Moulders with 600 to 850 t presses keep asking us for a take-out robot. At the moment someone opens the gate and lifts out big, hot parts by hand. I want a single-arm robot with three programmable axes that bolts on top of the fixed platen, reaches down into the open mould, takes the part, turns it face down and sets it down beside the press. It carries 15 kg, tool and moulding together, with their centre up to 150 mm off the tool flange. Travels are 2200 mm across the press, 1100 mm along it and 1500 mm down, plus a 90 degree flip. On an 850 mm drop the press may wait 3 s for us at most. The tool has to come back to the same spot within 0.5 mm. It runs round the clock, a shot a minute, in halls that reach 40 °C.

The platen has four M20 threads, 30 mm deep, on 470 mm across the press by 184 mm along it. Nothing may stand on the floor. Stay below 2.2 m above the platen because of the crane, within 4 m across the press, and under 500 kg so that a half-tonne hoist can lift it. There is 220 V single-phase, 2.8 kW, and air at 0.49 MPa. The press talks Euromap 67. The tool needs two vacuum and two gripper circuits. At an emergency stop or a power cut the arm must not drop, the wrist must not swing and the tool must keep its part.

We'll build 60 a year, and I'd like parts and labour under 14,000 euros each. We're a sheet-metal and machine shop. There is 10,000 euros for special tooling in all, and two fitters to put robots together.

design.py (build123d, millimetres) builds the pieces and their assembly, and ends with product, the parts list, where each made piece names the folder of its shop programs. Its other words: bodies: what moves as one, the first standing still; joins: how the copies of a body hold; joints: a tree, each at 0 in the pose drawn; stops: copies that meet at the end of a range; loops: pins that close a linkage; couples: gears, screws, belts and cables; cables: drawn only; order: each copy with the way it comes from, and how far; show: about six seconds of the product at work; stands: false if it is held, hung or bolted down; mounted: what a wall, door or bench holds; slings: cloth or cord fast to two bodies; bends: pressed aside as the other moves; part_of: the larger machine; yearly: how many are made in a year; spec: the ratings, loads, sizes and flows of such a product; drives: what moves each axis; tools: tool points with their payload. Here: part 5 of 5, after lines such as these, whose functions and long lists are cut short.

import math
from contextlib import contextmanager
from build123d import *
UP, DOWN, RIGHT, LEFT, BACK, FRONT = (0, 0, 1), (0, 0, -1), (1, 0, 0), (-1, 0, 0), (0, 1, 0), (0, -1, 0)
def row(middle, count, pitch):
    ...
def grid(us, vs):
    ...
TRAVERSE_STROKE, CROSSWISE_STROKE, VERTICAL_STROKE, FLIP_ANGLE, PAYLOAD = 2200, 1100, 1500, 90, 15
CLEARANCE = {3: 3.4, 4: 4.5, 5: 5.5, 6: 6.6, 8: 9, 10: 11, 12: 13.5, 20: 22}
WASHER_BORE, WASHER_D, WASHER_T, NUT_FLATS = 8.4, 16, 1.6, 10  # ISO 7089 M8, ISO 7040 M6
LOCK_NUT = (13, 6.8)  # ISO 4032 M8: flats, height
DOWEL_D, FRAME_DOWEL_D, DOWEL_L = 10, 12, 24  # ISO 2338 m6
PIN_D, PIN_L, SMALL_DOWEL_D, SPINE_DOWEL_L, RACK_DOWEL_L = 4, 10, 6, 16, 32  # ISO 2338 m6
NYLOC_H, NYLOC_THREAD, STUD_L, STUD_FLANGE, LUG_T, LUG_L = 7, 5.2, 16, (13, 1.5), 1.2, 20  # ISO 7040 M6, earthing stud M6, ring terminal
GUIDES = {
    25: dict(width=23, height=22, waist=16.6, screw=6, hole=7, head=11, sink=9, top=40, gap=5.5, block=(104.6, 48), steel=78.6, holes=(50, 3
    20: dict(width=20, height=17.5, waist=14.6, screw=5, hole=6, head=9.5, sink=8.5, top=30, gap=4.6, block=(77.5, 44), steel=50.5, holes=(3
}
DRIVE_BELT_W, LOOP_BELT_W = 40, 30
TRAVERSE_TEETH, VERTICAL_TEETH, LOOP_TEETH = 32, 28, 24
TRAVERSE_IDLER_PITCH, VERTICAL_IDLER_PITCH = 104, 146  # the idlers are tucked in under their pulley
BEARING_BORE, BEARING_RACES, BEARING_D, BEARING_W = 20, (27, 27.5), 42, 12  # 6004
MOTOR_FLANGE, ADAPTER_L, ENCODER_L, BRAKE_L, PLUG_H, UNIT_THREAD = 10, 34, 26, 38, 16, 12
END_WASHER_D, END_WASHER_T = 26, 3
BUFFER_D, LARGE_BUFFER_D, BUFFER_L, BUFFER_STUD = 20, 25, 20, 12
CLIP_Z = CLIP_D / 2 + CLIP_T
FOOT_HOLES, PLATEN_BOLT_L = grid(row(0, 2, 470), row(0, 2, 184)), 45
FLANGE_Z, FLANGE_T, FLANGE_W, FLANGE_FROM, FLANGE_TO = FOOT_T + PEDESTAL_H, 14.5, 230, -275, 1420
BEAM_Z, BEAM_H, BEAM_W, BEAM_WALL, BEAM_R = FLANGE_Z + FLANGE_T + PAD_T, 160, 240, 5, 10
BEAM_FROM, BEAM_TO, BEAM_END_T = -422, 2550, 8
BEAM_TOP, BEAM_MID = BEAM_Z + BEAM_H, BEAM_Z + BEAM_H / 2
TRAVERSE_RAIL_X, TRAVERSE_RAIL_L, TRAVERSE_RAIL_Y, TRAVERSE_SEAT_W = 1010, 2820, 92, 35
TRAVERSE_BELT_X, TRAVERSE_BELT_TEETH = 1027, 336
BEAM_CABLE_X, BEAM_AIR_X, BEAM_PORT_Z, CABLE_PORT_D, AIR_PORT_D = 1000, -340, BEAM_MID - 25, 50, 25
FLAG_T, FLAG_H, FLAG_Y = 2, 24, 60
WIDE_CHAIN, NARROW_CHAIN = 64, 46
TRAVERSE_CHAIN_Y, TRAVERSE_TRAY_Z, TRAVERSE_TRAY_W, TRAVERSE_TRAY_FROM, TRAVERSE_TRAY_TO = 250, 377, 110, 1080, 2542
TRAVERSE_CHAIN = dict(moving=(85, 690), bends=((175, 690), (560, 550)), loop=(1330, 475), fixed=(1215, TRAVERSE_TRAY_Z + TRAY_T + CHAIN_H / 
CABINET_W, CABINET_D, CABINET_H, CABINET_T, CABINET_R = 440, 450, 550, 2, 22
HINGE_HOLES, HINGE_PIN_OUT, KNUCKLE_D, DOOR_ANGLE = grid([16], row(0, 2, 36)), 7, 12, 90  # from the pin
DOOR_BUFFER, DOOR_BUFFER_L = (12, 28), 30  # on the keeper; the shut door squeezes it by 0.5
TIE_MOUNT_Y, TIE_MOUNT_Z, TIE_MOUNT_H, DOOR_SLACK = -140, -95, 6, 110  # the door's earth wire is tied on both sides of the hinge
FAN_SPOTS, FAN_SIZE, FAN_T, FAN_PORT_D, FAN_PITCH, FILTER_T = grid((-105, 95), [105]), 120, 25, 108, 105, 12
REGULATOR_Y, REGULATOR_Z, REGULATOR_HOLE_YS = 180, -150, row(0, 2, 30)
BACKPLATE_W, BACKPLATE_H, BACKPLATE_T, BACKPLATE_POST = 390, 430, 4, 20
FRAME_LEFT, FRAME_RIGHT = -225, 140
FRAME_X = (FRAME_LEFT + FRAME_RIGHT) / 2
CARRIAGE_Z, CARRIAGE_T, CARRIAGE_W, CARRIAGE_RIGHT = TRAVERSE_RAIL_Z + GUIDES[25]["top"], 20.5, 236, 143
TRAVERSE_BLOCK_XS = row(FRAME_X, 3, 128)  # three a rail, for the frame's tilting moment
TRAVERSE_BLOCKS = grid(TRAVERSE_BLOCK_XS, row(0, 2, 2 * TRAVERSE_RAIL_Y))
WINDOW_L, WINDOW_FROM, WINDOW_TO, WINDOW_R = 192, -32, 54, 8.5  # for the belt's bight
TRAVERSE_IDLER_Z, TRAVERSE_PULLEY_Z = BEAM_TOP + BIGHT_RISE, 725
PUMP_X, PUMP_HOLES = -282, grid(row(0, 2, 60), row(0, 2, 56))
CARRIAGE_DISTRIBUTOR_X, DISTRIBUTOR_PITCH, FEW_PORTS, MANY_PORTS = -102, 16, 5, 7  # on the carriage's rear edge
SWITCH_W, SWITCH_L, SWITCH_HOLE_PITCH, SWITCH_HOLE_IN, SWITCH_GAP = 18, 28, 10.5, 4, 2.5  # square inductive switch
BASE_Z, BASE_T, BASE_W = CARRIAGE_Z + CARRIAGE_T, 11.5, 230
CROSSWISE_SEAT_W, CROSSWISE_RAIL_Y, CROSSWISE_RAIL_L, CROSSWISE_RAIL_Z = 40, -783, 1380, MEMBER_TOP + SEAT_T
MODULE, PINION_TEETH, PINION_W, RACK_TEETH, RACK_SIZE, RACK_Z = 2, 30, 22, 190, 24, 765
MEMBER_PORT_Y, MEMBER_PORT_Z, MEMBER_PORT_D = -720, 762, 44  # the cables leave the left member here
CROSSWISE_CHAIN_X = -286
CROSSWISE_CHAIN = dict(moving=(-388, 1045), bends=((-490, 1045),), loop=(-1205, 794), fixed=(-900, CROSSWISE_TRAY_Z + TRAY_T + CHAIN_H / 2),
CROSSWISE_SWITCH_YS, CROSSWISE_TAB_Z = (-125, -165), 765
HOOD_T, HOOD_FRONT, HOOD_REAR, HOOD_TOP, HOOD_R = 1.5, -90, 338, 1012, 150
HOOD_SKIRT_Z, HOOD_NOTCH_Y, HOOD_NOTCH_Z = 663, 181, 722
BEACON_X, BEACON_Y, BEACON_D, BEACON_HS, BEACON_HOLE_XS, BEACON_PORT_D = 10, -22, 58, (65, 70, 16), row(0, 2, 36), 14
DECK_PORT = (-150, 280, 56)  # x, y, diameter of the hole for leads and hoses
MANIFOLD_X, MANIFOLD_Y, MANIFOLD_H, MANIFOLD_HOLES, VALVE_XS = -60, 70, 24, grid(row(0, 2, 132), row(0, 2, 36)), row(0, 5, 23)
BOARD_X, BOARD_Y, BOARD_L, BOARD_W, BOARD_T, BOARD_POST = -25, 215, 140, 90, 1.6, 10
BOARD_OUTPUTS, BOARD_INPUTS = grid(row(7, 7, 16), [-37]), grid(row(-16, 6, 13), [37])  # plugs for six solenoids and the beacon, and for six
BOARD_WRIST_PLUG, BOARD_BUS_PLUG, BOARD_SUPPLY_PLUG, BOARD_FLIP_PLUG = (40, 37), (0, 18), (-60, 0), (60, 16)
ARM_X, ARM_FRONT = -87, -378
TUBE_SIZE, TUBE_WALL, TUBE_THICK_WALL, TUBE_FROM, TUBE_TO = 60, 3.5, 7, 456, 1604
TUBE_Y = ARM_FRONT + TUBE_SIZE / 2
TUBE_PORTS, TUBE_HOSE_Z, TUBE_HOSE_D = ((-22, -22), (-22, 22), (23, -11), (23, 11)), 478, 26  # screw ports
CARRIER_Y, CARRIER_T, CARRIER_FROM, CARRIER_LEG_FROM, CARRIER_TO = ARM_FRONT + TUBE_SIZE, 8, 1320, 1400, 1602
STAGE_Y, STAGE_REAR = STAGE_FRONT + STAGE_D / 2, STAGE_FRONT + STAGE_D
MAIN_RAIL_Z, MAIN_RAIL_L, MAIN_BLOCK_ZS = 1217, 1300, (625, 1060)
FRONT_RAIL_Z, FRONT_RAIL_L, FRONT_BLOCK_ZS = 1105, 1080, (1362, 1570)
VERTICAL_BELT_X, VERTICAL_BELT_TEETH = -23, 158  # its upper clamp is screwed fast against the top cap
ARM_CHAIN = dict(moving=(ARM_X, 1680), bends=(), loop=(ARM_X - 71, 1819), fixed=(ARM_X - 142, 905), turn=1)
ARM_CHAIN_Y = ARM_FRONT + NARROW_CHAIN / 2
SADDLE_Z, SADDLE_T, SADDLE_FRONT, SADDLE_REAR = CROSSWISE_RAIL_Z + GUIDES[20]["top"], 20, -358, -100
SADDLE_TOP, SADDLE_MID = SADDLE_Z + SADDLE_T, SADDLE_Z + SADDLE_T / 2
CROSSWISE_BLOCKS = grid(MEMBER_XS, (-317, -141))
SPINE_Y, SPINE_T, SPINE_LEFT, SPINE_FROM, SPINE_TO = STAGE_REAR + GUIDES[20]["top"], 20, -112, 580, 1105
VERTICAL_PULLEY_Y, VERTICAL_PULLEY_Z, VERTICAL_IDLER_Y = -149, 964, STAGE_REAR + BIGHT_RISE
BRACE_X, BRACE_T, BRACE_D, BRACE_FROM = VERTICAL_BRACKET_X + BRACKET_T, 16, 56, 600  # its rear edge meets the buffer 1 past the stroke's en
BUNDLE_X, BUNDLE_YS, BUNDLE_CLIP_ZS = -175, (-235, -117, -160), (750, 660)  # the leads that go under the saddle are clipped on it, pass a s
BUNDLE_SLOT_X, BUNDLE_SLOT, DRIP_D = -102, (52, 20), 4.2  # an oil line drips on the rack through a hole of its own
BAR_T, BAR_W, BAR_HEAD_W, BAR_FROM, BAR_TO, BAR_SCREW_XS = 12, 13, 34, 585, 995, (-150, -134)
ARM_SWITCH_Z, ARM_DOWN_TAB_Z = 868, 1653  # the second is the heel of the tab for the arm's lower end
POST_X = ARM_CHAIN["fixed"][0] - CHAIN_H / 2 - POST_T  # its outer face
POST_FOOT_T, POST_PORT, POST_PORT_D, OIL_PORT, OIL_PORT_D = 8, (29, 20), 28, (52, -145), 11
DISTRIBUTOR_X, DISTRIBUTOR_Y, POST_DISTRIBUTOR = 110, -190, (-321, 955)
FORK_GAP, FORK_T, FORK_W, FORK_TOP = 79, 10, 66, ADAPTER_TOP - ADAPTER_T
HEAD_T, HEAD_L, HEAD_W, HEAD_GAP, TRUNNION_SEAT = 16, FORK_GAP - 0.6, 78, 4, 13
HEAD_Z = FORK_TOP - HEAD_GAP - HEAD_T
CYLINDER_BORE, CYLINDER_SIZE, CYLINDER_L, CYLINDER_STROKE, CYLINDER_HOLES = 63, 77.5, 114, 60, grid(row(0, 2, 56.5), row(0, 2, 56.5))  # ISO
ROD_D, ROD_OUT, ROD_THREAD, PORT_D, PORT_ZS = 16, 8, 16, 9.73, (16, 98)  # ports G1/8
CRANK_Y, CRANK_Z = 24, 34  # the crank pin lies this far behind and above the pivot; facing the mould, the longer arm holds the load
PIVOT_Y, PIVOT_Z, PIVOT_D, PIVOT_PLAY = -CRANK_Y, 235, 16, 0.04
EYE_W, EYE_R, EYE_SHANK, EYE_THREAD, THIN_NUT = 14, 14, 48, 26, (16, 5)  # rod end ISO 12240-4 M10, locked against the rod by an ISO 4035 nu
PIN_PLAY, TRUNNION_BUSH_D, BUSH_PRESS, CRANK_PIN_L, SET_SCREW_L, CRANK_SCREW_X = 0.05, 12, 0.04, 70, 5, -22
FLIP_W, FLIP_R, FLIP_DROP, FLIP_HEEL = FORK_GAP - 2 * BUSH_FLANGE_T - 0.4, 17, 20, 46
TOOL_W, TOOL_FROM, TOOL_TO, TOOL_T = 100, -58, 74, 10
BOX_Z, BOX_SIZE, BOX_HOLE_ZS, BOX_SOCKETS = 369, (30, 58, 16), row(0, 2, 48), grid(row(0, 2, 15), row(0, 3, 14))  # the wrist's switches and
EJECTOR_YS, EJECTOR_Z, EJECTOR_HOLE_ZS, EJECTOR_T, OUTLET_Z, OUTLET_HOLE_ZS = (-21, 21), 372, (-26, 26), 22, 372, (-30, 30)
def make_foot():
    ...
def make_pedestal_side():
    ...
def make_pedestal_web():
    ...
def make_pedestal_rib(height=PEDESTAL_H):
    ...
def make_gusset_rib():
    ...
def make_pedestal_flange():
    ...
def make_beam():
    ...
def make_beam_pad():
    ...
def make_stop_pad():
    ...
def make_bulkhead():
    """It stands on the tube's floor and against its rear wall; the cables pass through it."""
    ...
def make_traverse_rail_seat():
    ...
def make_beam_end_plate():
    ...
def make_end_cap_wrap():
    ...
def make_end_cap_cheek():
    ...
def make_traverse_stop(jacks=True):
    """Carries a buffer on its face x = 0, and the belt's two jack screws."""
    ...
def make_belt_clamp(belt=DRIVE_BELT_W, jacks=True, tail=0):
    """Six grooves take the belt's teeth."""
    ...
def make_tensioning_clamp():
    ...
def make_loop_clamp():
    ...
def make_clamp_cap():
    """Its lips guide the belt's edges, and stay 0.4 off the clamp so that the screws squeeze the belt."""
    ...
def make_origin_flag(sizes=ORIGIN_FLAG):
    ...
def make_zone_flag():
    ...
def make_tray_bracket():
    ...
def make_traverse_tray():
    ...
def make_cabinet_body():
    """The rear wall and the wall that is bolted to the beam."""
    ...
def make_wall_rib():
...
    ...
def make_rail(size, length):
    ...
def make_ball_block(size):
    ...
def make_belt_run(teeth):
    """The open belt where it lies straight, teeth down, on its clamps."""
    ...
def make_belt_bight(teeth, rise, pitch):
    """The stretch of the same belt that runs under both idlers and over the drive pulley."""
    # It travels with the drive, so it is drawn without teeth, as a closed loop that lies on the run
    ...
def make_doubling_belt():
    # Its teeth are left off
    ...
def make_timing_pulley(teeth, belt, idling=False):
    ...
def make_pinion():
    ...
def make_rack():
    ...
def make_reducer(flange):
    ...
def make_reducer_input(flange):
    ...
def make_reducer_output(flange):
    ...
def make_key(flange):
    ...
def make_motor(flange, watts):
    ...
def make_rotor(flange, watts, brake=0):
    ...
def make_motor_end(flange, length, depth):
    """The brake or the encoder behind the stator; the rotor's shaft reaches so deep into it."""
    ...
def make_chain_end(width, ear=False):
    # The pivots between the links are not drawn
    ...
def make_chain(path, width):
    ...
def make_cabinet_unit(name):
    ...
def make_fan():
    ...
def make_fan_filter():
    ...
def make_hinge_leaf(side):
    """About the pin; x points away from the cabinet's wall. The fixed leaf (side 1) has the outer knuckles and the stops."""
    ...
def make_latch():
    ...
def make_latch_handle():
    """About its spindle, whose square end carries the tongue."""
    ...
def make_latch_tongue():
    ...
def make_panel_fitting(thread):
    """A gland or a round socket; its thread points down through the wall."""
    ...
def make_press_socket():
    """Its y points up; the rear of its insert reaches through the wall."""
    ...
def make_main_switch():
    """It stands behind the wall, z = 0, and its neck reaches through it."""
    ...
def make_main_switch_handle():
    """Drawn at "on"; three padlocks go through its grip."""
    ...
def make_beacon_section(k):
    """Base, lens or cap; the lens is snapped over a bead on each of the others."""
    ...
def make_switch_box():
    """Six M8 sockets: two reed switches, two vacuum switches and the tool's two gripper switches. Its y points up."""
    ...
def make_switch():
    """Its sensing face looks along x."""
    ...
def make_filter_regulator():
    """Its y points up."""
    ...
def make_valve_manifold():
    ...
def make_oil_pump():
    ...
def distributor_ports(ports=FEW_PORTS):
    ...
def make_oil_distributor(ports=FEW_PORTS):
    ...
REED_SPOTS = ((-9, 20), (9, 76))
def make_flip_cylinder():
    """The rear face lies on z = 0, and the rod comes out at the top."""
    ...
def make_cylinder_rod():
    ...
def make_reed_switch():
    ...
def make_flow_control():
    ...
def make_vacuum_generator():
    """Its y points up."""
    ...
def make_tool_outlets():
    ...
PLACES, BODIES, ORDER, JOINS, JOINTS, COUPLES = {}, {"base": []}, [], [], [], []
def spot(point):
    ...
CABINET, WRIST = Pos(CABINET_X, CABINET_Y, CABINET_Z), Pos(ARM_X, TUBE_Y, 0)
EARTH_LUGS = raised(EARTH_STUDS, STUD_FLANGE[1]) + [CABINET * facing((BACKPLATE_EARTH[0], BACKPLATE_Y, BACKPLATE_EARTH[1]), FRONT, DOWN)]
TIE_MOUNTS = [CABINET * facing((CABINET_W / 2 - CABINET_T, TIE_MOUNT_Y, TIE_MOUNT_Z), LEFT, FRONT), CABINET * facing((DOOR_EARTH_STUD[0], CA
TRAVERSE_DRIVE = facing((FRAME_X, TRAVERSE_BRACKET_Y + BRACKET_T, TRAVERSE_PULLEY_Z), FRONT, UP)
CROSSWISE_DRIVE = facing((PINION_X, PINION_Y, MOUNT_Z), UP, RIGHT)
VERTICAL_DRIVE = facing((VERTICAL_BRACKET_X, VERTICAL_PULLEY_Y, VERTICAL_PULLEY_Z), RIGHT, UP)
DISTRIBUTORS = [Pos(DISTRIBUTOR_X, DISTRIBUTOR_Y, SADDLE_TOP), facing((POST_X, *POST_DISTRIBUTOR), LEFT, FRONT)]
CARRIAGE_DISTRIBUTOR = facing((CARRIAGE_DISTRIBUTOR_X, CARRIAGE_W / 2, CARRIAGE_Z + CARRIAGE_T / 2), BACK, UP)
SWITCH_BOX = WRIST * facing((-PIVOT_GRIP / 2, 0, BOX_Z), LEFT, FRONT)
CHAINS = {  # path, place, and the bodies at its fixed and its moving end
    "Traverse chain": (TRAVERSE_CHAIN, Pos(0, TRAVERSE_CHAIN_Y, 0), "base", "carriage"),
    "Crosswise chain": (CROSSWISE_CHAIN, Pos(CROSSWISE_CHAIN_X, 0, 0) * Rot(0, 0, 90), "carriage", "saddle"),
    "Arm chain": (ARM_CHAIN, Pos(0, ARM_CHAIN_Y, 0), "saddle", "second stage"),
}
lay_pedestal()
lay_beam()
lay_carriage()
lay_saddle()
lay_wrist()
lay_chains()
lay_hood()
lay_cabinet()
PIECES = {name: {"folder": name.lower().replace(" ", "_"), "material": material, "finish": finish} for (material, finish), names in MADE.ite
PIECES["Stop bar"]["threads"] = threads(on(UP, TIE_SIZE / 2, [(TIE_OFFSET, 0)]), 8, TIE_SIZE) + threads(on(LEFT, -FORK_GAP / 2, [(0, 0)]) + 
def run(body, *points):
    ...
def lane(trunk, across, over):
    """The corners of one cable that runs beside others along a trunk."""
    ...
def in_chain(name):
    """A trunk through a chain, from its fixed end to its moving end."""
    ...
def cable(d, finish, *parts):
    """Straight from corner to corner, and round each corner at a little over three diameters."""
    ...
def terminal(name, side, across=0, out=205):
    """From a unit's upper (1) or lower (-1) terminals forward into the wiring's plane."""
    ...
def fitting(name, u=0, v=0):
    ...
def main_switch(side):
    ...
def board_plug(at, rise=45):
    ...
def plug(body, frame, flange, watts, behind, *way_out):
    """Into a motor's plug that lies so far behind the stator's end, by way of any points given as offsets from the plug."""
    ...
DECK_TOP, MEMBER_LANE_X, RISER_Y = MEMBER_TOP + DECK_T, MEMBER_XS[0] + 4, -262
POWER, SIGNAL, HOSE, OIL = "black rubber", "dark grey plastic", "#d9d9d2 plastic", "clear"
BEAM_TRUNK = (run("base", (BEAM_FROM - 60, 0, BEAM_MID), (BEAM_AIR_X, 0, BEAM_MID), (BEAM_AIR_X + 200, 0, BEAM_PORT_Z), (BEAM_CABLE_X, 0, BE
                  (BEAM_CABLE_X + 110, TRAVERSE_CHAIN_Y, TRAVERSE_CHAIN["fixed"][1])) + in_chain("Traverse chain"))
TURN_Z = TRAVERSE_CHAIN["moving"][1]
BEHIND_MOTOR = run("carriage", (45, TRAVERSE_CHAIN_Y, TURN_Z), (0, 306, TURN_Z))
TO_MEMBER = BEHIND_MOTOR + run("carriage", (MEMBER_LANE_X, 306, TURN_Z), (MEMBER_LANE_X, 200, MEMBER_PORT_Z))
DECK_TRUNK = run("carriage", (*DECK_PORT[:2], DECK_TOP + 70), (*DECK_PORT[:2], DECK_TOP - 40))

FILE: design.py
FRAME_TRUNK = (run("carriage", (MEMBER_LANE_X, 140, MEMBER_PORT_Z), (MEMBER_LANE_X, MEMBER_PORT_Y, MEMBER_PORT_Z), (CROSSWISE_CHAIN_X, MEMBER_PORT_Y, MEMBER_PORT_Z),
                   (CROSSWISE_CHAIN_X, MEMBER_PORT_Y - 120, CROSSWISE_CHAIN["fixed"][1])) + in_chain("Crosswise chain") + run("saddle", (CROSSWISE_CHAIN_X, SADDLE_FRONT, CROSSWISE_CHAIN["moving"][1])))
ARM_FOOT_X, ARM_FOOT_Z, TOP_Z, UNDER_Z = POST_X + POST_PORT[0], POST_Z + POST_PORT[1], CROSSWISE_CHAIN["moving"][1], SADDLE_Z - 6
ARM_TRUNK = (run("saddle", (CROSSWISE_CHAIN_X, RISER_Y - 40, TOP_Z), (CROSSWISE_CHAIN_X, RISER_Y, TOP_Z), (CROSSWISE_CHAIN_X, RISER_Y, ARM_FOOT_Z + 60), (ARM_FOOT_X, RISER_Y, ARM_FOOT_Z), (ARM_FOOT_X, ARM_CHAIN_Y, ARM_FOOT_Z))
             + in_chain("Arm chain")[1:] + run("second stage", (ARM_X, TUBE_Y, TUBE_TO + 30), (ARM_X, TUBE_Y, TUBE_HOSE_Z), (ARM_X, CARRIER_Y + 8, TUBE_HOSE_Z)))
BEAM_LANES = iter([lane(BEAM_TRUNK, *at) for at in [*grid(row(0, 3, 9), row(0, 3, 9)), (16, 0), (-16, 0)] if any(at)])
FRAME_LANES = iter([lane(FRAME_TRUNK, *at) for at in sorted([*grid(row(0, 4, 7.5), row(0, 4, 7.5)), (16.5, 0)], key=lambda at: math.hypot(*at))])
DECK_LANES = iter([lane(DECK_TRUNK, *at) for at in sorted([*grid(row(0, 4, 9), row(0, 4, 9)), (20, 0)], key=lambda at: math.hypot(*at))])
ARM_LANES = iter([lane(ARM_TRUNK, 6.3 * math.cos(k * math.pi / 3), 6.3 * math.sin(k * math.pi / 3)) for k in range(6)] + [lane(ARM_TRUNK, 0, 0)])
BUNDLE_TOP, BUNDLE_LOW, BUNDLE_DROP_X = SADDLE_TOP + CLIP_Z, SADDLE_Z - CLIP_Z, BRACE_X + BRACE_T + CLIP_Z
BUNDLE_SLANT = row(BUNDLE_SLOT_X, 2, BUNDLE_TOP - BUNDLE_LOW)
SADDLE_TRUNK = run("saddle", (CROSSWISE_CHAIN_X, BUNDLE_YS[0], TOP_Z), (CROSSWISE_CHAIN_X, BUNDLE_YS[0], BUNDLE_TOP), (BUNDLE_X, BUNDLE_YS[0], BUNDLE_TOP), (BUNDLE_X, BUNDLE_YS[1], BUNDLE_TOP),
                   (BUNDLE_SLANT[0], BUNDLE_YS[1], BUNDLE_TOP), (BUNDLE_SLANT[1], BUNDLE_YS[1], BUNDLE_LOW), (BUNDLE_DROP_X, BUNDLE_YS[1], BUNDLE_LOW),
                   (BUNDLE_DROP_X, BUNDLE_YS[2], BUNDLE_LOW - 25), (BUNDLE_DROP_X, BUNDLE_YS[2], BUNDLE_CLIP_ZS[1] - 20))
SADDLE_LANES = iter([lane(SADDLE_TRUNK, *at) for at in ((-4, 0), (3, 0), (0, 6), (0, -6), (6, 4.5), (6, -4.5))])


def from_cabinet(name, side, across):
    start = terminal(name, side, across)
    return start + run("base", (BEAM_FROM - 130, 0, BEAM_MID)) + next(BEAM_LANES)


def down_the_frame():
    return next(DECK_LANES) + run("carriage", (MEMBER_LANE_X, 200, DECK_TOP - 45)) + next(FRAME_LANES)


def to_wrist(*points):
    """Points about the second stage's axis."""
    return down_the_frame() + next(ARM_LANES) + run("second stage", *[(WRIST * Pos(*p)).position for p in ((0, 64, TUBE_HOSE_Z), *points)])


def valve(k, port):
    return run("carriage", *[(MANIFOLD_X + VALVE_XS[k], MANIFOLD_Y + 9 * port, DECK_TOP + MANIFOLD_H + z) for z in (48, 90)], (DECK_PORT[0], DECK_PORT[1], DECK_TOP + MANIFOLD_H + 90))


def motor_cables():
    ends = {
        "Traverse": [lambda behind: run("carriage", (45, TRAVERSE_CHAIN_Y, TURN_Z)) + [(body, p + Vector(x, 0, -8)) for x in (87, 10) for body, p in plug("carriage", TRAVERSE_DRIVE, 80, 750, behind)]],
        "Crosswise": [lambda behind: TO_MEMBER + next(FRAME_LANES) + next(SADDLE_LANES) + plug("saddle", CROSSWISE_DRIVE, 60, 400, behind, (45, 0, 0))],
        "Vertical": [lambda behind: TO_MEMBER + next(FRAME_LANES) + plug("saddle", VERTICAL_DRIVE, 100, 1500, behind, (0, 0, 42))]}
    for name, [end] in ends.items():
        leads = ((7.5, POWER, -14, -10), (6, SIGNAL, ENCODER_L / 2 + BRAKE_L * (name == "Vertical"), 10), (5, POWER, BRAKE_L / 2, 22))
        for d, finish, behind, across in leads[:2 + (name == "Vertical")]:
            yield cable(d, finish, from_cabinet(f"{name} servo drive", -1, across), end(behind))


def cabinet_wiring():
    yield cable(10, POWER, fitting("Mains gland"), main_switch(1)[::-1])
    yield cable(10, POWER, main_switch(-1), terminal("Terminal strip", -1, 110, 250)[::-1])
    for k, name in enumerate(("Pendant socket", "Press socket", "Signal gland")):  # stop contacts to the safety relay, data and signals to the controller
        yield cable(5, SIGNAL, fitting(name, -2.6), terminal("Safety relay", -1, 12 * k - 12, 230)[::-1])
        yield cable(9 if name == "Press socket" else 5, SIGNAL, fitting(name, 2.6), terminal("Controller", -1, 15 * k + 10, 230)[::-1])
    yield cable(4, SIGNAL, fitting("Pendant socket", 0, -5), fitting("Press socket", 0, 5)[::-1])  # the pendant's stop also stops the press
    drives, contactors = [f"{name} servo drive" for name in ("Traverse", "Crosswise", "Vertical")], ("Contactor-1", "Contactor-2")
    for d, finish, pairs in (
            (6, POWER, [("Terminal strip", "Breaker"), ("Breaker", "Noise filter"), ("Noise filter", contactors[0]), contactors, ("Noise filter", "Power supply"), *((contactors[1], drive) for drive in drives)]),
            (4, SIGNAL, [("Power supply", "Controller"), ("Power supply", "Safety relay"), *(("Safety relay", unit) for unit in ("Controller", *contactors, *drives)), *zip(["Controller", *drives[::-1]], drives[::-1])])):
        for k, (a, b) in enumerate(pairs):
            yield cable(d, finish, terminal(a, 1, 3 * k - 14, 200 + 4 * k), terminal(b, 1 if b in drives else -1, 3 * d - 15 + k, 200 + 4 * k)[::-1])
    for y, z in FAN_SPOTS:
        x = CABINET_T + FAN_T - CABINET_W / 2
        yield cable(4, SIGNAL, terminal("Power supply", 1, -20, 185), run("base", *[(CABINET * Pos(x + u, v, z - FAN_SIZE / 2 + 4)).position for u, v in ((22, 15), (22, y + 30), (0, y + 30))]))
    for k, (body, lug) in enumerate(zip(("base", "base", "door", "base"), EARTH_LUGS)):
        way = run(body, *[(lug * Pos(LUG_L + x, 0, z)).position for x, z in ((24, 45), (24, 14), (0, 2.8))])
        start = terminal("Terminal strip", -1, -100 - 6 * k, 90)
        riser = run(body, (way[0][1].X, way[0][1].Y, start[-1][1].Z)) * (k == 0)
        if body == "door":
            wall, leaf = ([(tie * Pos(x, 0, TIE_MOUNT_H)).position for x in ends] for tie, ends in zip(TIE_MOUNTS, ((-35, 30), (-30, 25))))
            riser, way = run("base", *wall, wall[1] + Vector(-25, -10, DOOR_SLACK)) + run("door", leaf[0] + Vector(0, 0, DOOR_SLACK - 30), *leaf), way[-1:]
        yield cable(4, "green plastic", start, riser, way)


def hood_wiring():
    up_the_deck = lambda: BEHIND_MOTOR + run("carriage", (DECK_PORT[0], 306, TURN_Z)) + next(DECK_LANES)[::-1]
    regulator = (CABINET * Pos(CABINET_W / 2 + 25, REGULATOR_Y, REGULATOR_Z)).position
    feed = run("base", regulator + Vector(0, 38, 0), regulator + Vector(0, 85, 0), (BEAM_AIR_X, regulator.Y + 85, BEAM_PORT_Z), (BEAM_AIR_X, 0, BEAM_PORT_Z))
    inlet = run("carriage", *[(MANIFOLD_X + x, y, DECK_TOP + z) for x, y, z in ((-140, 200, 70), (-140, MANIFOLD_Y, MANIFOLD_H / 2), (-90, MANIFOLD_Y, MANIFOLD_H / 2))])
    yield cable(10, HOSE, feed, BEAM_TRUNK[2:], up_the_deck(), inlet)
    yield cable(4, SIGNAL, run("base", regulator + Vector(37, 0, 0), regulator + Vector(52, 0, 0), (BEAM_AIR_X - 25, 170, BEAM_PORT_Z + 8)), run("base", (BEAM_AIR_X, 170, BEAM_PORT_Z + 6), (BEAM_AIR_X, 40, BEAM_PORT_Z + 6),
                (BEAM_FROM + 30, 20, BEAM_MID), (BEAM_FROM - 90, 20, BEAM_MID)), terminal("Controller", -1, -30)[::-1])
    yield cable(8, SIGNAL, from_cabinet("Controller", -1, -10), up_the_deck(), board_plug(BOARD_BUS_PLUG, 58)[::-1])
    yield cable(5, POWER, from_cabinet("Power supply", -1, 15), up_the_deck(), board_plug(BOARD_SUPPLY_PLUG, 50)[::-1])
    yield cable(5, POWER, from_cabinet("Safety relay", 1, 17), up_the_deck(), board_plug(BOARD_FLIP_PLUG, 66)[::-1])
    for at, x in zip(BOARD_OUTPUTS, VALVE_XS):
        yield cable(4, SIGNAL, board_plug(at, 28), run("carriage", *[(MANIFOLD_X + x, MANIFOLD_Y + y, DECK_TOP + 40) for y in (90, 68)]))
    x = MANIFOLD_X + VALVE_XS[0]
    yield cable(4, SIGNAL, board_plug(BOARD_OUTPUTS[-2], 80), run("carriage", *[(x + u, MANIFOLD_Y + y, DECK_TOP + z) for u, y, z in ((70, -50, 92), (0, -100, 70), (0, -100, 40), (0, -68, 40))]))
    yield cable(4, SIGNAL, board_plug(BOARD_OUTPUTS[-1], 110), run("carriage", (BEACON_X, BEACON_Y, HOOD_TOP - 60), (BEACON_X, BEACON_Y, HOOD_TOP + 14)))
    for at, x, y in zip(BOARD_INPUTS, (CARRIAGE_RIGHT + SWITCH_W / 2, FRAME_LEFT - SWITCH_W / 2), (FLAG_Y, -FLAG_Y)):
        z = TRAVERSE_SWITCH_Z + SWITCH_HOLE_IN
        yield cable(4, SIGNAL, board_plug(at), next(DECK_LANES), run("carriage", (DECK_PORT[0], 200, z + 18), (x, 200, z + 18), (x, y, z + 18), (x, y, z)))

def arm_wiring():
    side, port_y = PIVOT_GRIP / 2 + EJECTOR_T / 2, 22
    at_wrist = lambda body, *points: run(body, *[(WRIST * Pos(*p)).position for p in points])
    for port, z in zip((-1, 1), PORT_ZS):
        x = -CYLINDER_SIZE / 2 - 20
        yield cable(6, HOSE, valve(0, port), to_wrist((x, 70, TUBE_HOSE_Z)), at_wrist("cylinder", (x, 70, HEAD_Z - z), (x, port_y, HEAD_Z - z)))
    for k, (y, z) in enumerate(((EJECTOR_YS[0], EJECTOR_Z + 45), (EJECTOR_YS[1], EJECTOR_Z + 45), (-5, OUTLET_Z + 35), (5, OUTLET_Z + 35)), 1):
        yield cable(6, HOSE, valve(k, 1), to_wrist((side, 64, TUBE_HOSE_Z - 6), (side, y, TUBE_HOSE_Z - 5 * k), (side, y, z)))
    x, out, front = -PIVOT_GRIP / 2 - BOX_SIZE[2] / 2, -PIVOT_GRIP / 2 - BOX_SIZE[2] - 24, -HEAD_W / 2 - 12
    yield cable(6, SIGNAL, board_plug(BOARD_WRIST_PLUG), to_wrist((x, 82, TUBE_HOSE_Z), (x, 82, BOX_Z), (x, BOX_SIZE[0] / 2 + 12, BOX_Z)))
    socket = lambda k: run("second stage", *[(SWITCH_BOX * Pos(*BOX_SOCKETS[k], BOX_SIZE[2] + z)).position for z in (4, 24)])
    for k, (x, z) in enumerate(REED_SPOTS, 4):
        yield cable(2.5, SIGNAL, socket(k), at_wrist("second stage", (out, front, BOX_Z + 20)), at_wrist("cylinder", (-x, front, HEAD_Z - z + 12), (-x, -CYLINDER_SIZE / 2 - 1, HEAD_Z - z)))
    for k, y in enumerate(EJECTOR_YS, 1):
        x, rear = PIVOT_GRIP / 2 + EJECTOR_T + 3, HEAD_W / 2 + 14 + 4 * k
        yield cable(3, SIGNAL, socket(k), at_wrist("second stage", (out, rear, HEAD_Z + 14), (x + 8, rear, HEAD_Z + 14), (x + 8, y, EJECTOR_Z + 34), (x, y, EJECTOR_Z + 13)))
    tail = CROSSWISE_SWITCH_X - SWITCH_HOLE_IN
    for at, y in zip(BOARD_INPUTS[2:], CROSSWISE_SWITCH_YS):
        yield cable(4, SIGNAL, board_plug(at), down_the_frame(), next(SADDLE_LANES)[:-2], run("saddle", (tail - 25, y, SADDLE_Z - 9), (tail, y, SADDLE_Z - 9)))
    low = [(CROSSWISE_CHAIN_X, -232, TOP_Z), (CROSSWISE_CHAIN_X, -232, 890), (-180, -232, 870), *[(x, STAGE_Y, SADDLE_TOP + 9) for x in (-180, ARM_DOWN_SWITCH_X - SWITCH_HOLE_IN)]]
    yield cable(4, SIGNAL, board_plug(BOARD_INPUTS[5]), down_the_frame(), run("saddle", *low))
    y = SADDLE_FRONT - BAR_T - SWITCH_W / 2
    yield cable(4, SIGNAL, board_plug(BOARD_INPUTS[4]), down_the_frame(), run("saddle", (CROSSWISE_CHAIN_X, -280, TOP_Z), (CROSSWISE_CHAIN_X, -280, 905), (-180, -280, 905), (-180, y, ARM_SWITCH_Z + 6), (ARM_SWITCH_X - SWITCH_HOLE_IN, y, ARM_SWITCH_Z)))


def oil_lines():
    outlet = lambda k, n: run("saddle", *[(DISTRIBUTORS[k] * distributor_ports()[n] * Pos(0, 0, z)).position for z in (16, 40)])
    pump, nipple = run("carriage", (PUMP_X, 23, BASE_Z + 87), (PUMP_X, 60, BASE_Z + 87)), GUIDES[20]["block"][0] / 2
    yield cable(4, OIL, pump, run("carriage", (PUMP_X, 205, HOOD_NOTCH_Z - 20), (MEMBER_LANE_X, 205, HOOD_NOTCH_Z - 20)), next(FRAME_LANES), run("saddle", (CROSSWISE_CHAIN_X - 25, -285, TOP_Z - 5)), outlet(1, 4)[::-1])
    up_the_port = lambda v: run("saddle", (8, OIL_PORT[1] + v, UNDER_Z - 16), *[(OIL_PORT[0], OIL_PORT[1] + v, z) for z in (UNDER_Z - 16, 900)])
    yield cable(4, OIL, outlet(1, 0), next(SADDLE_LANES)[1:-2], up_the_port(-2.2), outlet(0, 4)[::-1])
    yield cable(4, OIL, outlet(0, 3), up_the_port(2.2)[::-1], next(SADDLE_LANES)[4:-2][::-1],
                run("saddle", (BUNDLE_SLANT[0] - 14, BUNDLE_YS[1], SADDLE_TOP + 45), (*DRIP, SADDLE_TOP + 45), (*DRIP, RACK_Z + RACK_SIZE + 6)))
    lane_x, lane_y = SPINE_LEFT - 7, SPINE_Y - 6
    for z, end in zip(MAIN_BLOCK_ZS, (nipple, -nipple)):
        yield cable(4, OIL, outlet(1, 3), run("saddle", (-315, lane_y, 980), (lane_x, lane_y, 980), (lane_x, lane_y, z + 1.6 * end), (ARM_X, lane_y, z + 1.6 * end), (ARM_X, lane_y, z + end)))
    for n, (x, y) in enumerate(CROSSWISE_BLOCKS):
        end = math.copysign(1, DISTRIBUTOR_Y - y)  # each block is oiled at its inner end
        face, gap = y + nipple * end, y + (nipple + 22) * end
        if x > 0:
            top, past, edge = outlet(0, 2 * n - 4), DISTRIBUTOR_Y - 70 * end, FRAME_RIGHT + 8
            way = top + run("saddle", (56, top[1][1].Y, SADDLE_TOP + 25), (72, past, SADDLE_TOP + 14), (edge, past, SADDLE_TOP + 14), (edge, gap, UNDER_Z))
        else:
            way = outlet(1, n + 1) + run("saddle", (FRAME_LEFT - 90, gap, UNDER_Z + 40), (FRAME_LEFT - 20, gap, UNDER_Z))
        yield cable(4, OIL, way, run("saddle", (x, gap, UNDER_Z), (x, face, UNDER_Z)))
    inlet, *outlets = [run("carriage", *[(CARRIAGE_DISTRIBUTOR * port * Pos(0, 0, z)).position for z in (16, 34)]) for port in distributor_ports(MANY_PORTS)]
    yield cable(4, OIL, pump, run("carriage", (PUMP_X, 215, BASE_Z - 20), (inlet[1][1].X - 40, 215, inlet[1][1].Z - 15)), inlet[::-1])
    gaps, half, lane_y = row(FRAME_X, 2, TRAVERSE_BLOCK_XS[1] - TRAVERSE_BLOCK_XS[0]), GUIDES[25]["block"][0] / 2, FLAG_Y
    for k, ((x, y), port) in enumerate(zip(TRAVERSE_BLOCKS, outlets)):  # each block has its own line, into the end that looks at a gap between the blocks
        gap, z, across = gaps[x > FRAME_X], CARRIAGE_Z - 4 - 4.2 * (k // 2), FRAME_X - WINDOW_L / 2 - 14
        way = [(gaps[0], lane_y, z), (across, lane_y, z), (across, -lane_y, z), (gap, -lane_y, z)] * (y < 0)
        entry = gaps[0] if way else gap
        yield cable(4, OIL, port, run("carriage", (entry, 160, BEAM_TOP + 8), (entry, BEAM_W / 2 + 14, BEAM_TOP + 14), (entry, BEAM_W / 2 - 6, z), *way, (gap, y, z), (x + math.copysign(half, gap - x), y, z)))


# Supply: 220 V single-phase, 2.8 kVA, by the mains gland to the lockable main switch, terminals, breaker (16 A) and filter; earth wires go to studs of their own on beam, cabinet, door and backplate.
# Drive rail: 220 V, 12 A, through two contactors in series to the three servo drives. Each drive feeds its motor by a 4 x 1.5 mm2 cable (peaks of 17, 10 and 28 A),
#   reads the encoder by a screened cable, and hangs on the controller's CANopen bus. The vertical drive's 24 V output (0.5 A) lifts the brake by its own cable.
#   Each drive burns its braking energy in its own resistor (traverse 150 J a stop, crosswise 30 J), and without power shorts its motor through the dynamic brake.
# Control rail: 24 V, 6.5 A, from the power supply to controller, safety relay, both fans, the brake output and, by its own cable, the junction board (1.2 A).
# Flip rail: 24 V, 0.25 A, from an instant output of the safety relay by its own cable to the junction board, for the flip valve's two solenoids.
#   Its leads end in plugs of their own (inlet Micro-Fit 3.0, solenoids four-way XH), so that none can be swapped with one of the control rail, which stays on at a stop.
# Junction board: seven outputs for six solenoids and the beacon; inputs for two traverse switches, two crosswise switches, two arm switches and, from the wrist's
#   switch box, two reed switches, two vacuum switches and the tool's two gripper switches. The regulator's pressure switch goes straight to the controller.
# Pendant and press: their data and Euromap 67 signals go from their sockets to the controller; a third pair of the pendant's stop contacts goes to the press socket.
# Stop: the pendant's stop button, the press's stop and gates (press socket) and the fence's gate (signal gland) each open both channels of the safety relay. At once it
#   cuts the flip rail and tells controller and drives to brake; after 0.5 s it drops safe torque off on all three drives, the brake and both contactors, whose mirror contacts it watches.
# Air: 0.49 MPa from the filter regulator by a 10 mm hose to the manifold; 6 mm hoses go to both ends of the flip cylinder, both vacuum generators and both tool outlets.
#   Without power the flip valve shuts both ends of the cylinder, so the wrist stays where it is. The two vacuum valves stay open, so suction lasts as long as the air,
#   and the two gripper valves vent, so grippers that close by spring keep their hold; grippers that close by air must not be used.
#   The tool's suction cups plug into the generators' lower fittings, and its two grippers into the outlets.
# Heat: the front fan blows into the cabinet and the rear one out.
# Oil: the hand pump feeds three metering distributors, and these the traverse, crosswise and first stage blocks and the rack; the second stage's two blocks are greased by hand.
#   Tees and the spare port's plug are left off
CABLES = [*motor_cables(), *cabinet_wiring(), *hood_wiring(), *arm_wiring(), *oil_lines()]


def copies(name, part):
    return [place * part for place in PLACES[name]]


if __name__ == "__main__":
    assembly = Compound(children=[
        *copies("Foot", make_foot()),  # Foot
        *copies("Pedestal web", make_pedestal_web()),  # Pedestal web
        *copies("Pedestal rib", make_pedestal_rib()),  # Pedestal rib
        *copies("Pedestal side", make_pedestal_side()),  # Pedestal side
        *copies("Gusset rib", make_gusset_rib()),  # Gusset rib
        *copies("Pedestal flange", make_pedestal_flange()),  # Pedestal flange
        *copies("Platen bolt", make_cap_screw(20, PLATEN_BOLT_L)),  # Platen bolt
        *copies("Beam", make_beam()),  # Beam
        *copies("Beam pad", make_beam_pad()),  # Beam pad
        *copies("Traverse rail seat", make_traverse_rail_seat()),  # Traverse rail seat
        *copies("Stop pad", make_stop_pad()),  # Stop pad
        *copies("Bulkhead", make_bulkhead()),  # Bulkhead
        *copies("Beam end plate", make_beam_end_plate()),  # Beam end plate
        *copies("Earth stud", make_earth_stud()),  # Earth stud
        *copies("Beam dowel", make_dowel(DOWEL_D, DOWEL_L)),  # Beam dowel
        *copies("Beam diamond pin", make_diamond_pin(DOWEL_D, FLANGE_T)),  # Beam diamond pin
        *copies("Datum pin", make_dowel(PIN_D, PIN_L)),  # Datum pin
        *copies("Beam cable grommet", make_grommet("Beam cable grommet")),  # Beam cable grommet
        *copies("Beam hose grommet", make_grommet("Beam hose grommet")),  # Beam hose grommet
        *copies("Traverse rail", make_rail(25, TRAVERSE_RAIL_L)),  # Traverse rail
        *copies("Traverse block", make_ball_block(25)),  # Traverse block
        *copies("Traverse stop", make_traverse_stop()),  # Traverse stop
        *copies("Buffer", make_buffer()),  # Buffer
        *copies("Large buffer", make_buffer(d=LARGE_BUFFER_D)),  # Large buffer
        *copies("Tensioning clamp", make_tensioning_clamp()),  # Tensioning clamp
        *copies("Belt clamp", make_belt_clamp()),  # Belt clamp
        *copies("Traverse belt", make_belt_run(TRAVERSE_BELT_TEETH)),  # Traverse belt
        *copies("Clamp cap", make_clamp_cap()),  # Clamp cap
        *copies("Origin flag", make_origin_flag()),  # Origin flag
        *copies("Zone flag", make_zone_flag()),  # Zone flag
        *copies("Tray bracket", make_tray_bracket()),  # Tray bracket
        *copies("Traverse tray", make_traverse_tray()),  # Traverse tray
        *copies("End cap wrap", make_end_cap_wrap()),  # End cap wrap
        *copies("End cap cheek", make_end_cap_cheek()),  # End cap cheek
        *copies("Carriage plate", make_carriage_plate()),  # Carriage plate
        *copies("Inductive switch", make_switch()),  # Inductive switch
        *copies("Frame dowel", make_dowel(FRAME_DOWEL_D, DOWEL_L)),  # Frame dowel
        *copies("Frame diamond pin", make_diamond_pin(FRAME_DOWEL_D, DOWEL_L - BASE_T)),  # Frame diamond pin
        *copies("Carriage oil distributor", make_oil_distributor(MANY_PORTS)),  # Carriage oil distributor
        *copies("Frame base", make_frame_base()),  # Frame base
        *copies("Left member", make_left_member()),  # Left member
        *copies("Right member", make_right_member()),  # Right member
        *copies("Frame end plate", make_frame_end_plate()),  # Frame end plate
        *copies("Crosswise rail seat", make_crosswise_rail_seat()),  # Crosswise rail seat
        *copies("Rack ledge", make_rack_ledge()),  # Rack ledge
        *copies("Traverse motor bracket", make_traverse_motor_bracket()),  # Traverse motor bracket
        *copies("Axle", make_axle()),  # Axle
        *copies("Idler", make_idler()),  # Idler
        *copies("Bearing outer ring", make_ring(BEARING_RACES[1], BEARING_D, BEARING_W)),  # Bearing outer ring
        *copies("Bearing inner ring", make_ring(BEARING_BORE, BEARING_RACES[0], BEARING_W)),  # Bearing inner ring
        *copies("Bearing spacer", make_bearing_spacer()),  # Bearing spacer
        *copies("Axle circlip", make_circlip(BEARING_BORE)),  # Axle circlip
        *copies("Traverse reducer", make_reducer(80)),  # Traverse reducer
        *copies("Traverse reducer input", make_reducer_input(80)),  # Traverse reducer input
        *copies("Traverse reducer output", make_reducer_output(80)),  # Traverse reducer output
        *copies("Key 6", make_key(80)),  # Key 6
        *copies("Traverse pulley", make_timing_pulley(TRAVERSE_TEETH, DRIVE_BELT_W)),  # Traverse pulley
        *copies("Shaft end washer M6", make_ring(CLEARANCE[6], END_WASHER_D, END_WASHER_T)),  # Shaft end washer M6
        *copies("Traverse motor", make_motor(80, 750)),  # Traverse motor
        *copies("Traverse motor rotor", make_rotor(80, 750)),  # Traverse motor rotor
        *copies("Traverse motor encoder", make_motor_end(80, ENCODER_L, 11)),  # Traverse motor encoder
        *copies("Traverse belt bight", make_belt_bight(TRAVERSE_TEETH, TRAVERSE_PULLEY_Z - BEAM_TOP, TRAVERSE_IDLER_PITCH)),  # Traverse belt bight
        *copies("Crosswise rail", make_rail(20, CROSSWISE_RAIL_L)),  # Crosswise rail
        *copies("Crosswise block", make_ball_block(20)),  # Crosswise block
        *copies("Rack", make_rack()),  # Rack
        *copies("Rack dowel", make_dowel(SMALL_DOWEL_D, RACK_DOWEL_L)),  # Rack dowel
        *copies("Crosswise rear stop", make_crosswise_rear_stop()),  # Crosswise rear stop
        *copies("Crosswise stop", make_crosswise_stop()),  # Crosswise stop
        *copies("Member grommet", make_grommet("Member grommet")),  # Member grommet
        *copies("Member bush", make_member_bush()),  # Member bush
        *copies("Crosswise tray", make_crosswise_tray()),  # Crosswise tray
        *copies("Switch tab", make_switch_tab()),  # Switch tab
        *copies("Oil pump", make_oil_pump()),  # Oil pump
        *copies("Saddle plate", make_saddle_plate()),  # Saddle plate
        *copies("Spine", make_spine()),  # Spine
        *copies("Spine dowel", make_dowel(SMALL_DOWEL_D, SPINE_DOWEL_L)),  # Spine dowel
        *copies("Cable clip", make_cable_clip()),  # Cable clip
        *copies("Spine brace", make_spine_brace()),  # Spine brace
        *copies("Vertical motor bracket", make_vertical_motor_bracket()),  # Vertical motor bracket
        *copies("First stage", make_first_stage()),  # First stage
        *copies("First stage rail", make_rail(20, MAIN_RAIL_L)),  # First stage rail
        *copies("First stage block", make_ball_block(20)),  # First stage block
        *copies("Second stage rail", make_rail(20, FRONT_RAIL_L)),  # Second stage rail
        *copies("Second stage block", make_ball_block(20)),  # Second stage block
        *copies("Loop bracket", make_loop_bracket()),  # Loop bracket
        *copies("Washer", make_ring(WASHER_BORE, WASHER_D, WASHER_T)),  # Washer
        *copies("Loop pulley", make_timing_pulley(LOOP_TEETH, LOOP_BELT_W, idling=True)),  # Loop pulley
        *copies("Doubling belt", make_doubling_belt()),  # Doubling belt
        *copies("Bottom cap", make_bottom_cap()),  # Bottom cap
        *copies("Top cap", make_top_cap()),  # Top cap
        *copies("Vertical belt", make_belt_run(VERTICAL_BELT_TEETH)),  # Vertical belt
        *copies("Carrier", make_carrier()),  # Carrier
        *copies("Loop clamp", make_loop_clamp()),  # Loop clamp
        *copies("Second stage", make_second_stage()),  # Second stage
        *copies("Arm grommet", make_grommet("Arm grommet")),  # Arm grommet
        *copies("Second stage cap", make_second_stage_cap()),  # Second stage cap
        *copies("Chain strap", make_chain_strap()),  # Chain strap
        *copies("Wrist adapter", make_wrist_adapter()),  # Wrist adapter
        *copies("Belt anchor", make_belt_anchor()),  # Belt anchor
        *copies("Saddle cheek", make_saddle_cheek()),  # Saddle cheek
        *copies("Crosswise motor mount", make_crosswise_motor_mount()),  # Crosswise motor mount
        *copies("Crosswise reducer", make_reducer(60)),  # Crosswise reducer
        *copies("Crosswise reducer input", make_reducer_input(60)),  # Crosswise reducer input
        *copies("Crosswise reducer output", make_reducer_output(60)),  # Crosswise reducer output
        *copies("Key 5", make_key(60)),  # Key 5
        *copies("Crosswise pinion", make_pinion()),  # Crosswise pinion
        *copies("Shaft end washer M5", make_ring(CLEARANCE[5], END_WASHER_D, END_WASHER_T)),  # Shaft end washer M5
        *copies("Crosswise motor", make_motor(60, 400)),  # Crosswise motor
        *copies("Crosswise motor rotor", make_rotor(60, 400)),  # Crosswise motor rotor
        *copies("Crosswise motor encoder", make_motor_end(60, ENCODER_L, 11)),  # Crosswise motor encoder
        *copies("Vertical reducer", make_reducer(100)),  # Vertical reducer
        *copies("Vertical reducer input", make_reducer_input(100)),  # Vertical reducer input
        *copies("Vertical reducer output", make_reducer_output(100)),  # Vertical reducer output
        *copies("Vertical pulley", make_timing_pulley(VERTICAL_TEETH, DRIVE_BELT_W)),  # Vertical pulley
        *copies("Vertical motor", make_motor(100, 1500)),  # Vertical motor
        *copies("Vertical motor rotor", make_rotor(100, 1500, BRAKE_L)),  # Vertical motor rotor
        *copies("Vertical motor encoder", make_motor_end(100, ENCODER_L, 11)),  # Vertical motor encoder
        *copies("Vertical motor brake", make_motor_end(100, BRAKE_L, BRAKE_L)),  # Vertical motor brake
        *copies("Vertical belt bight", make_belt_bight(VERTICAL_TEETH, VERTICAL_PULLEY_Y - STAGE_REAR, VERTICAL_IDLER_PITCH)),  # Vertical belt bight
        *copies("Pulley guard", make_pulley_guard()),  # Pulley guard
        *copies("Switch bar", make_switch_bar()),  # Switch bar
        *copies("Chain post", make_chain_post()),  # Chain post
        *copies("Clinch nut M5", make_clinch_nut(5)),  # Clinch nut M5
        *copies("Post foot", make_post_foot()),  # Post foot
        *copies("Chain shelf", make_chain_shelf()),  # Chain shelf
        *copies("Post grommet", make_grommet("Post grommet")),  # Post grommet
        *copies("Oil distributor", make_oil_distributor()),  # Oil distributor
        *copies("Arm cover", make_arm_cover()),  # Arm cover
        *copies("Wrist head", make_wrist_head()),  # Wrist head
        *copies("Reed switch", make_reed_switch()),  # Reed switch
        *copies("Flip cylinder", make_flip_cylinder()),  # Flip cylinder
        *copies("Flip cylinder rod", make_cylinder_rod()),  # Flip cylinder rod
        *copies("Rod end, thread lock", make_rod_end()),  # Rod end, thread lock
        *copies("Rod nut", make_hexagon(*THIN_NUT, 10)),  # Rod nut
        *copies("Trunnion bush", make_ring(DOWEL_D + PIN_PLAY, TRUNNION_BUSH_D + BUSH_PRESS, FORK_T)),  # Trunnion bush
        *copies("Trunnion pin", make_dowel(DOWEL_D, DOWEL_L)),  # Trunnion pin
        *copies("Pin screw, thread lock", make_set_screw(4, SET_SCREW_L, 2)),  # Pin screw, thread lock
        *copies("Flip block", make_flip_block()),  # Flip block
        *copies("Flanged bush", make_flanged_bush()),  # Flanged bush
        *copies("Crank pin", make_dowel(DOWEL_D, CRANK_PIN_L)),  # Crank pin
        *copies("Left wrist cheek", make_left_wrist_cheek()),  # Left wrist cheek
        *copies("Stop bar", make_stop_bar()),  # Stop bar
        *copies("Right wrist cheek", make_right_wrist_cheek()),  # Right wrist cheek
        *copies("Flip pin", make_flip_pin()),  # Flip pin
        *copies("Pin circlip", make_circlip(PIVOT_D)),  # Pin circlip
        *copies("Stop screw", make_stop_screw()),  # Stop screw
        *copies("Lock nut", make_hexagon(*LOCK_NUT, 8)),  # Lock nut
        *copies("Tool plate", make_tool_plate()),  # Tool plate
        *copies("Flow control", make_flow_control()),  # Flow control
        *copies("Vacuum generator", make_vacuum_generator()),  # Vacuum generator
        *copies("Tool outlets", make_tool_outlets()),  # Tool outlets
        *copies("Switch box", make_switch_box()),  # Switch box
        *copies("Chain hanger", make_chain_hanger()),  # Chain hanger
        *copies("Wide chain end", make_chain_end(WIDE_CHAIN)),  # Wide chain end
        *copies("Traverse chain", make_chain(TRAVERSE_CHAIN, WIDE_CHAIN)),  # Traverse chain
        *copies("Crosswise chain", make_chain(CROSSWISE_CHAIN, WIDE_CHAIN)),  # Crosswise chain
        *copies("Arm chain head", make_chain_end(NARROW_CHAIN, ear=True)),  # Arm chain head
        *copies("Arm chain foot", make_chain_end(NARROW_CHAIN)),  # Arm chain foot
        *copies("Arm chain", make_chain(ARM_CHAIN, NARROW_CHAIN)),  # Arm chain
        *copies("Deck", make_deck()),  # Deck
        *copies("Deck grommet", make_grommet("Deck grommet")),  # Deck grommet
        *copies("Valve manifold", make_valve_manifold()),  # Valve manifold
        *copies("Board standoff", make_hexagon(5.5, BOARD_POST, 3, stud=6)),  # Board standoff
        *copies("Junction board", make_junction_board()),  # Junction board
        *copies("Hood wrap", make_hood_wrap()),  # Hood wrap
        *copies("Hood side", make_hood_side()),  # Hood side
        *copies("Beacon base", make_beacon_section(0)),  # Beacon base
        *copies("Beacon lens", make_beacon_section(1)),  # Beacon lens
        *copies("Beacon cap", make_beacon_section(2)),  # Beacon cap
        *copies("Cabinet cleat", make_cabinet_cleat()),  # Cabinet cleat
        *copies("Cabinet body", make_cabinet_body()),  # Cabinet body
        *copies("Wall rib", make_wall_rib()),  # Wall rib
        *copies("Fan wall", make_fan_wall()),  # Fan wall
        *copies("Clinch nut M4", make_clinch_nut(4)),  # Clinch nut M4
        *copies("Cabinet lid", make_cabinet_lid()),  # Cabinet lid
        *copies("Door keeper", make_door_keeper()),  # Door keeper
        *copies("Door buffer", make_buffer(DOOR_BUFFER_L)),  # Door buffer
        *copies("Nyloc nut", make_nyloc_nut()),  # Nyloc nut
        *copies("Cabinet grommet", make_grommet("Cabinet grommet")),  # Cabinet grommet
        *copies("Earth lug", make_earth_lug()),  # Earth lug
        *copies("Cable tie mount", make_tie_mount()),  # Cable tie mount
        *copies("Filter regulator", make_filter_regulator()),  # Filter regulator
        *copies("Pendant socket", make_panel_fitting(22)),  # Pendant socket
        *copies("Panel nut M22", make_hexagon(27, 4, 22)),  # Panel nut M22
        *copies("Press socket", make_press_socket()),  # Press socket
        *copies("Signal gland", make_panel_fitting(16)),  # Signal gland
        *copies("Panel nut M16", make_hexagon(21, 4, 16)),  # Panel nut M16
        *copies("Mains gland", make_panel_fitting(16)),  # Mains gland
        *copies("Backplate post", make_hexagon(10, BACKPLATE_POST, 6)),  # Backplate post
        *copies("Backplate", make_backplate()),  # Backplate
        *copies("Earth screw", make_button_screw(6, 16)),  # Earth screw
        *copies("Traverse servo drive", make_cabinet_unit("Traverse servo drive")),  # Traverse servo drive
        *copies("Crosswise servo drive", make_cabinet_unit("Crosswise servo drive")),  # Crosswise servo drive
        *copies("Vertical servo drive", make_cabinet_unit("Vertical servo drive")),  # Vertical servo drive
        *copies("Controller", make_cabinet_unit("Controller")),  # Controller
        *copies("Noise filter", make_cabinet_unit("Noise filter")),  # Noise filter
        *copies("Breaker", make_cabinet_unit("Breaker")),  # Breaker
        *copies("Contactor", make_cabinet_unit("Contactor")),  # Contactor
        *copies("Safety relay", make_cabinet_unit("Safety relay")),  # Safety relay
        *copies("Power supply", make_cabinet_unit("Power supply")),  # Power supply
        *copies("Terminal strip", make_cabinet_unit("Terminal strip")),  # Terminal strip
        *copies("Main switch", make_main_switch()),  # Main switch
        *copies("Main switch handle", make_main_switch_handle()),  # Main switch handle
        *copies("Fan", make_fan()),  # Fan
        *copies("Fan filter", make_fan_filter()),  # Fan filter
        *copies("Door", make_door()),  # Door
        *copies("Latch", make_latch()),  # Latch
        *copies("Latch handle", make_latch_handle()),  # Latch handle
        *copies("Latch tongue", make_latch_tongue()),  # Latch tongue
        *copies("Hinge", make_hinge_leaf(1)),  # Hinge
        *copies("Hinge door leaf", make_hinge_leaf(-1)),  # Hinge door leaf
        *copies("Button screw M4x8, thread lock", make_button_screw(4, 8)),  # Button screw M4x8, thread lock
        *copies("Button screw M4x10, nylon patch", make_button_screw(4, 10)),  # Button screw M4x10, nylon patch
        *copies("Button screw M4x10, thread lock", make_button_screw(4, 10)),  # Button screw M4x10, thread lock
        *copies("Button screw M4x12, thread lock", make_button_screw(4, 12)),  # Button screw M4x12, thread lock
        *copies("Button screw M5x8, thread lock", make_button_screw(5, 8)),  # Button screw M5x8, thread lock
        *copies("Button screw M5x10, thread lock", make_button_screw(5, 10)),  # Button screw M5x10, thread lock
        *copies("Button screw M5x12, thread lock", make_button_screw(5, 12)),  # Button screw M5x12, thread lock
        *copies("Button screw M6x10, thread lock", make_button_screw(6, 10)),  # Button screw M6x10, thread lock
        *copies("Cap screw M3x6, thread lock", make_cap_screw(3, 6)),  # Cap screw M3x6, thread lock
        *copies("Cap screw M3x25, nylon patch", make_cap_screw(3, 25)),  # Cap screw M3x25, nylon patch
        *copies("Cap screw M4x25, nylon patch", make_cap_screw(4, 25)),  # Cap screw M4x25, nylon patch
        *copies("Cap screw M4x30, nylon patch", make_cap_screw(4, 30)),  # Cap screw M4x30, nylon patch
        *copies("Cap screw M4x30, thread lock", make_cap_screw(4, 30)),  # Cap screw M4x30, thread lock
        *copies("Cap screw M5x8, thread lock", make_cap_screw(5, 8)),  # Cap screw M5x8, thread lock
        *copies("Cap screw M5x16, thread lock", make_cap_screw(5, 16)),  # Cap screw M5x16, thread lock
        *copies("Cap screw M5x20, thread lock", make_cap_screw(5, 20)),  # Cap screw M5x20, thread lock
        *copies("Cap screw M5x25, thread lock", make_cap_screw(5, 25)),  # Cap screw M5x25, thread lock
        *copies("Cap screw M6x16, thread lock", make_cap_screw(6, 16)),  # Cap screw M6x16, thread lock
        *copies("Cap screw M6x20, thread lock", make_cap_screw(6, 20)),  # Cap screw M6x20, thread lock
        *copies("Cap screw M6x25, thread lock", make_cap_screw(6, 25)),  # Cap screw M6x25, thread lock
        *copies("Cap screw M6x30, thread lock", make_cap_screw(6, 30)),  # Cap screw M6x30, thread lock
        *copies("Cap screw M6x35, thread lock", make_cap_screw(6, 35)),  # Cap screw M6x35, thread lock

        *copies("Cap screw M6x50, thread lock", make_cap_screw(6, 50)),  # Cap screw M6x50, thread lock
        *copies("Cap screw M6x60, thread lock", make_cap_screw(6, 60)),  # Cap screw M6x60, thread lock
        *copies("Cap screw M8x16, thread lock", make_cap_screw(8, 16)),  # Cap screw M8x16, thread lock
        *copies("Cap screw M8x20, thread lock", make_cap_screw(8, 20)),  # Cap screw M8x20, thread lock
        *copies("Cap screw M8x25, thread lock", make_cap_screw(8, 25)),  # Cap screw M8x25, thread lock
        *copies("Cap screw M8x30, thread lock", make_cap_screw(8, 30)),  # Cap screw M8x30, thread lock
        *copies("Cap screw M8x35, thread lock", make_cap_screw(8, 35)),  # Cap screw M8x35, thread lock
        *copies("Cap screw M8x60, thread lock", make_cap_screw(8, 60)),  # Cap screw M8x60, thread lock
        *copies("Cap screw M10x30, thread lock", make_cap_screw(10, 30)),  # Cap screw M10x30, thread lock
        *copies("Cap screw M12x30, thread lock", make_cap_screw(12, 30)),  # Cap screw M12x30, thread lock
    ])

product = {
    "name": "Injection moulding take-out robot",
    "yearly": 60,
    "part_of": "injection moulding machine",
    "stands": False,
    "mounted": ["Foot-1", *[f"Platen bolt-{k + 1}" for k in range(len(FOOT_HOLES))]],
    "pieces": PIECES,
    "bodies": BODIES,
    "joins": JOINS,
    "joints": JOINTS,
    "stops": [{"joint": "flip", "at": angle, "between": ["Tool plate-1", f"Stop screw-{k}"]} for k, angle in ((1, 0), (2, FLIP_ANGLE))]
             + [{"joint": "door", "at": DOOR_ANGLE, "between": ["Hinge door leaf-1", "Hinge-1"]}],
    "loops": [{"between": ["rod", "flip"], "at": spot((ARM_X, TUBE_Y + PIVOT_Y + CRANK_Y, PIVOT_Z + CRANK_Z)), "axis": list(RIGHT)}],
    "couples": COUPLES + [
        {"follows": "crosswise pinion", "drive": "crosswise", "ratio": -360 / (math.pi * MODULE * PINION_TEETH), "between": ["Crosswise pinion-1", "Rack-1"]},
        {"follows": "lower loop pulley", "drive": "vertical", "between": ["Loop pulley-1", "Loop clamp-2"], "belt": "Doubling belt-1"},
        {"follows": "upper loop pulley", "drive": "lower loop pulley", "between": ["Loop pulley-2", "Loop pulley-1"], "belt": "Doubling belt-1"},
        {"follows": "second stage", "drive": "lower loop pulley", "between": ["Loop clamp-1", "Loop pulley-1"], "belt": "Doubling belt-1"}],
    "slings": [[f"{name}-1", fixed, moving] for name, (*_, fixed, moving) in CHAINS.items()],
    "bends": [["Door buffer-1", "Door-1"]],
    # Motor torque x 10 x 0.94 over the wheel's pitch radius. "vertical" is the first stage; the wrist goes twice as far and as fast. Its drive limits the peak to what the belt bears.
    # The loaded arm pulls 720 N on its belt, 57% of the rated force, and the brake holds 2240 N.
    # At 0.49 MPa the flip gives 34 N m facing down and 50 N m facing the mould, a tenth less with friction; 15 kg at 150 off the plate asks 26 N m, and 41 in the lift out.
    # The controller ends each slide's stroke, and the dynamic brakes slow an axis that loses its power; polyurethane buffers stand 1 to 17 mm beyond, before anything else meets.
    "drives": [
        {"joint": "traverse", "by": ["Traverse motor-1", "Traverse motor rotor-1"], "rated": 550, "peak": 1650, "speed": 1280},
        {"joint": "crosswise", "by": ["Crosswise motor-1", "Crosswise motor rotor-1"], "rated": 395, "peak": 1190, "speed": 900},
        {"joint": "vertical", "by": ["Vertical motor-1", "Vertical motor rotor-1"], "rated": 1255, "peak": 2600, "speed": 1100, "brake": True},
        {"joint": "flip", "by": ["Flip cylinder-1", "Flip cylinder rod-1"], "rated": 31, "peak": 45, "speed": 150}],
    "tools": [{"on": "Tool plate-1", "at": spot((ARM_X, TUBE_Y + PIVOT_Y, PIVOT_Z - FLIP_DROP - TOOL_T)), "payload_kg": PAYLOAD}],
    "cables": CABLES,
    "order": ORDER,
    "show": [
        {"move": {"flip": FLIP_ANGLE, "crosswise": 560}, "seconds": 0.8}, {"move": {"vertical": 420}, "seconds": 0.8}, {"move": {"crosswise": 660}, "seconds": 0.3},
        {"move": {"crosswise": 500}, "seconds": 0.3}, {"move": {"vertical": 0}, "seconds": 0.8}, {"move": {"traverse": 1200, "flip": 0}, "seconds": 1.3},
        {"move": {"vertical": 380}, "seconds": 0.7}, {"move": {"vertical": 0}, "seconds": 0.6}, {"move": {"traverse": 0, "crosswise": 0}, "seconds": 1.3}],
    # The robot works inside the press's guard fence, whose gate is in the stop circuit; the fence and the tool belong to the site.
    # The pendant, which carries the stop button, plugs into its socket and is left off
    "spec": {"grams": 420000, "volts": 220, "watts": 2800},
}
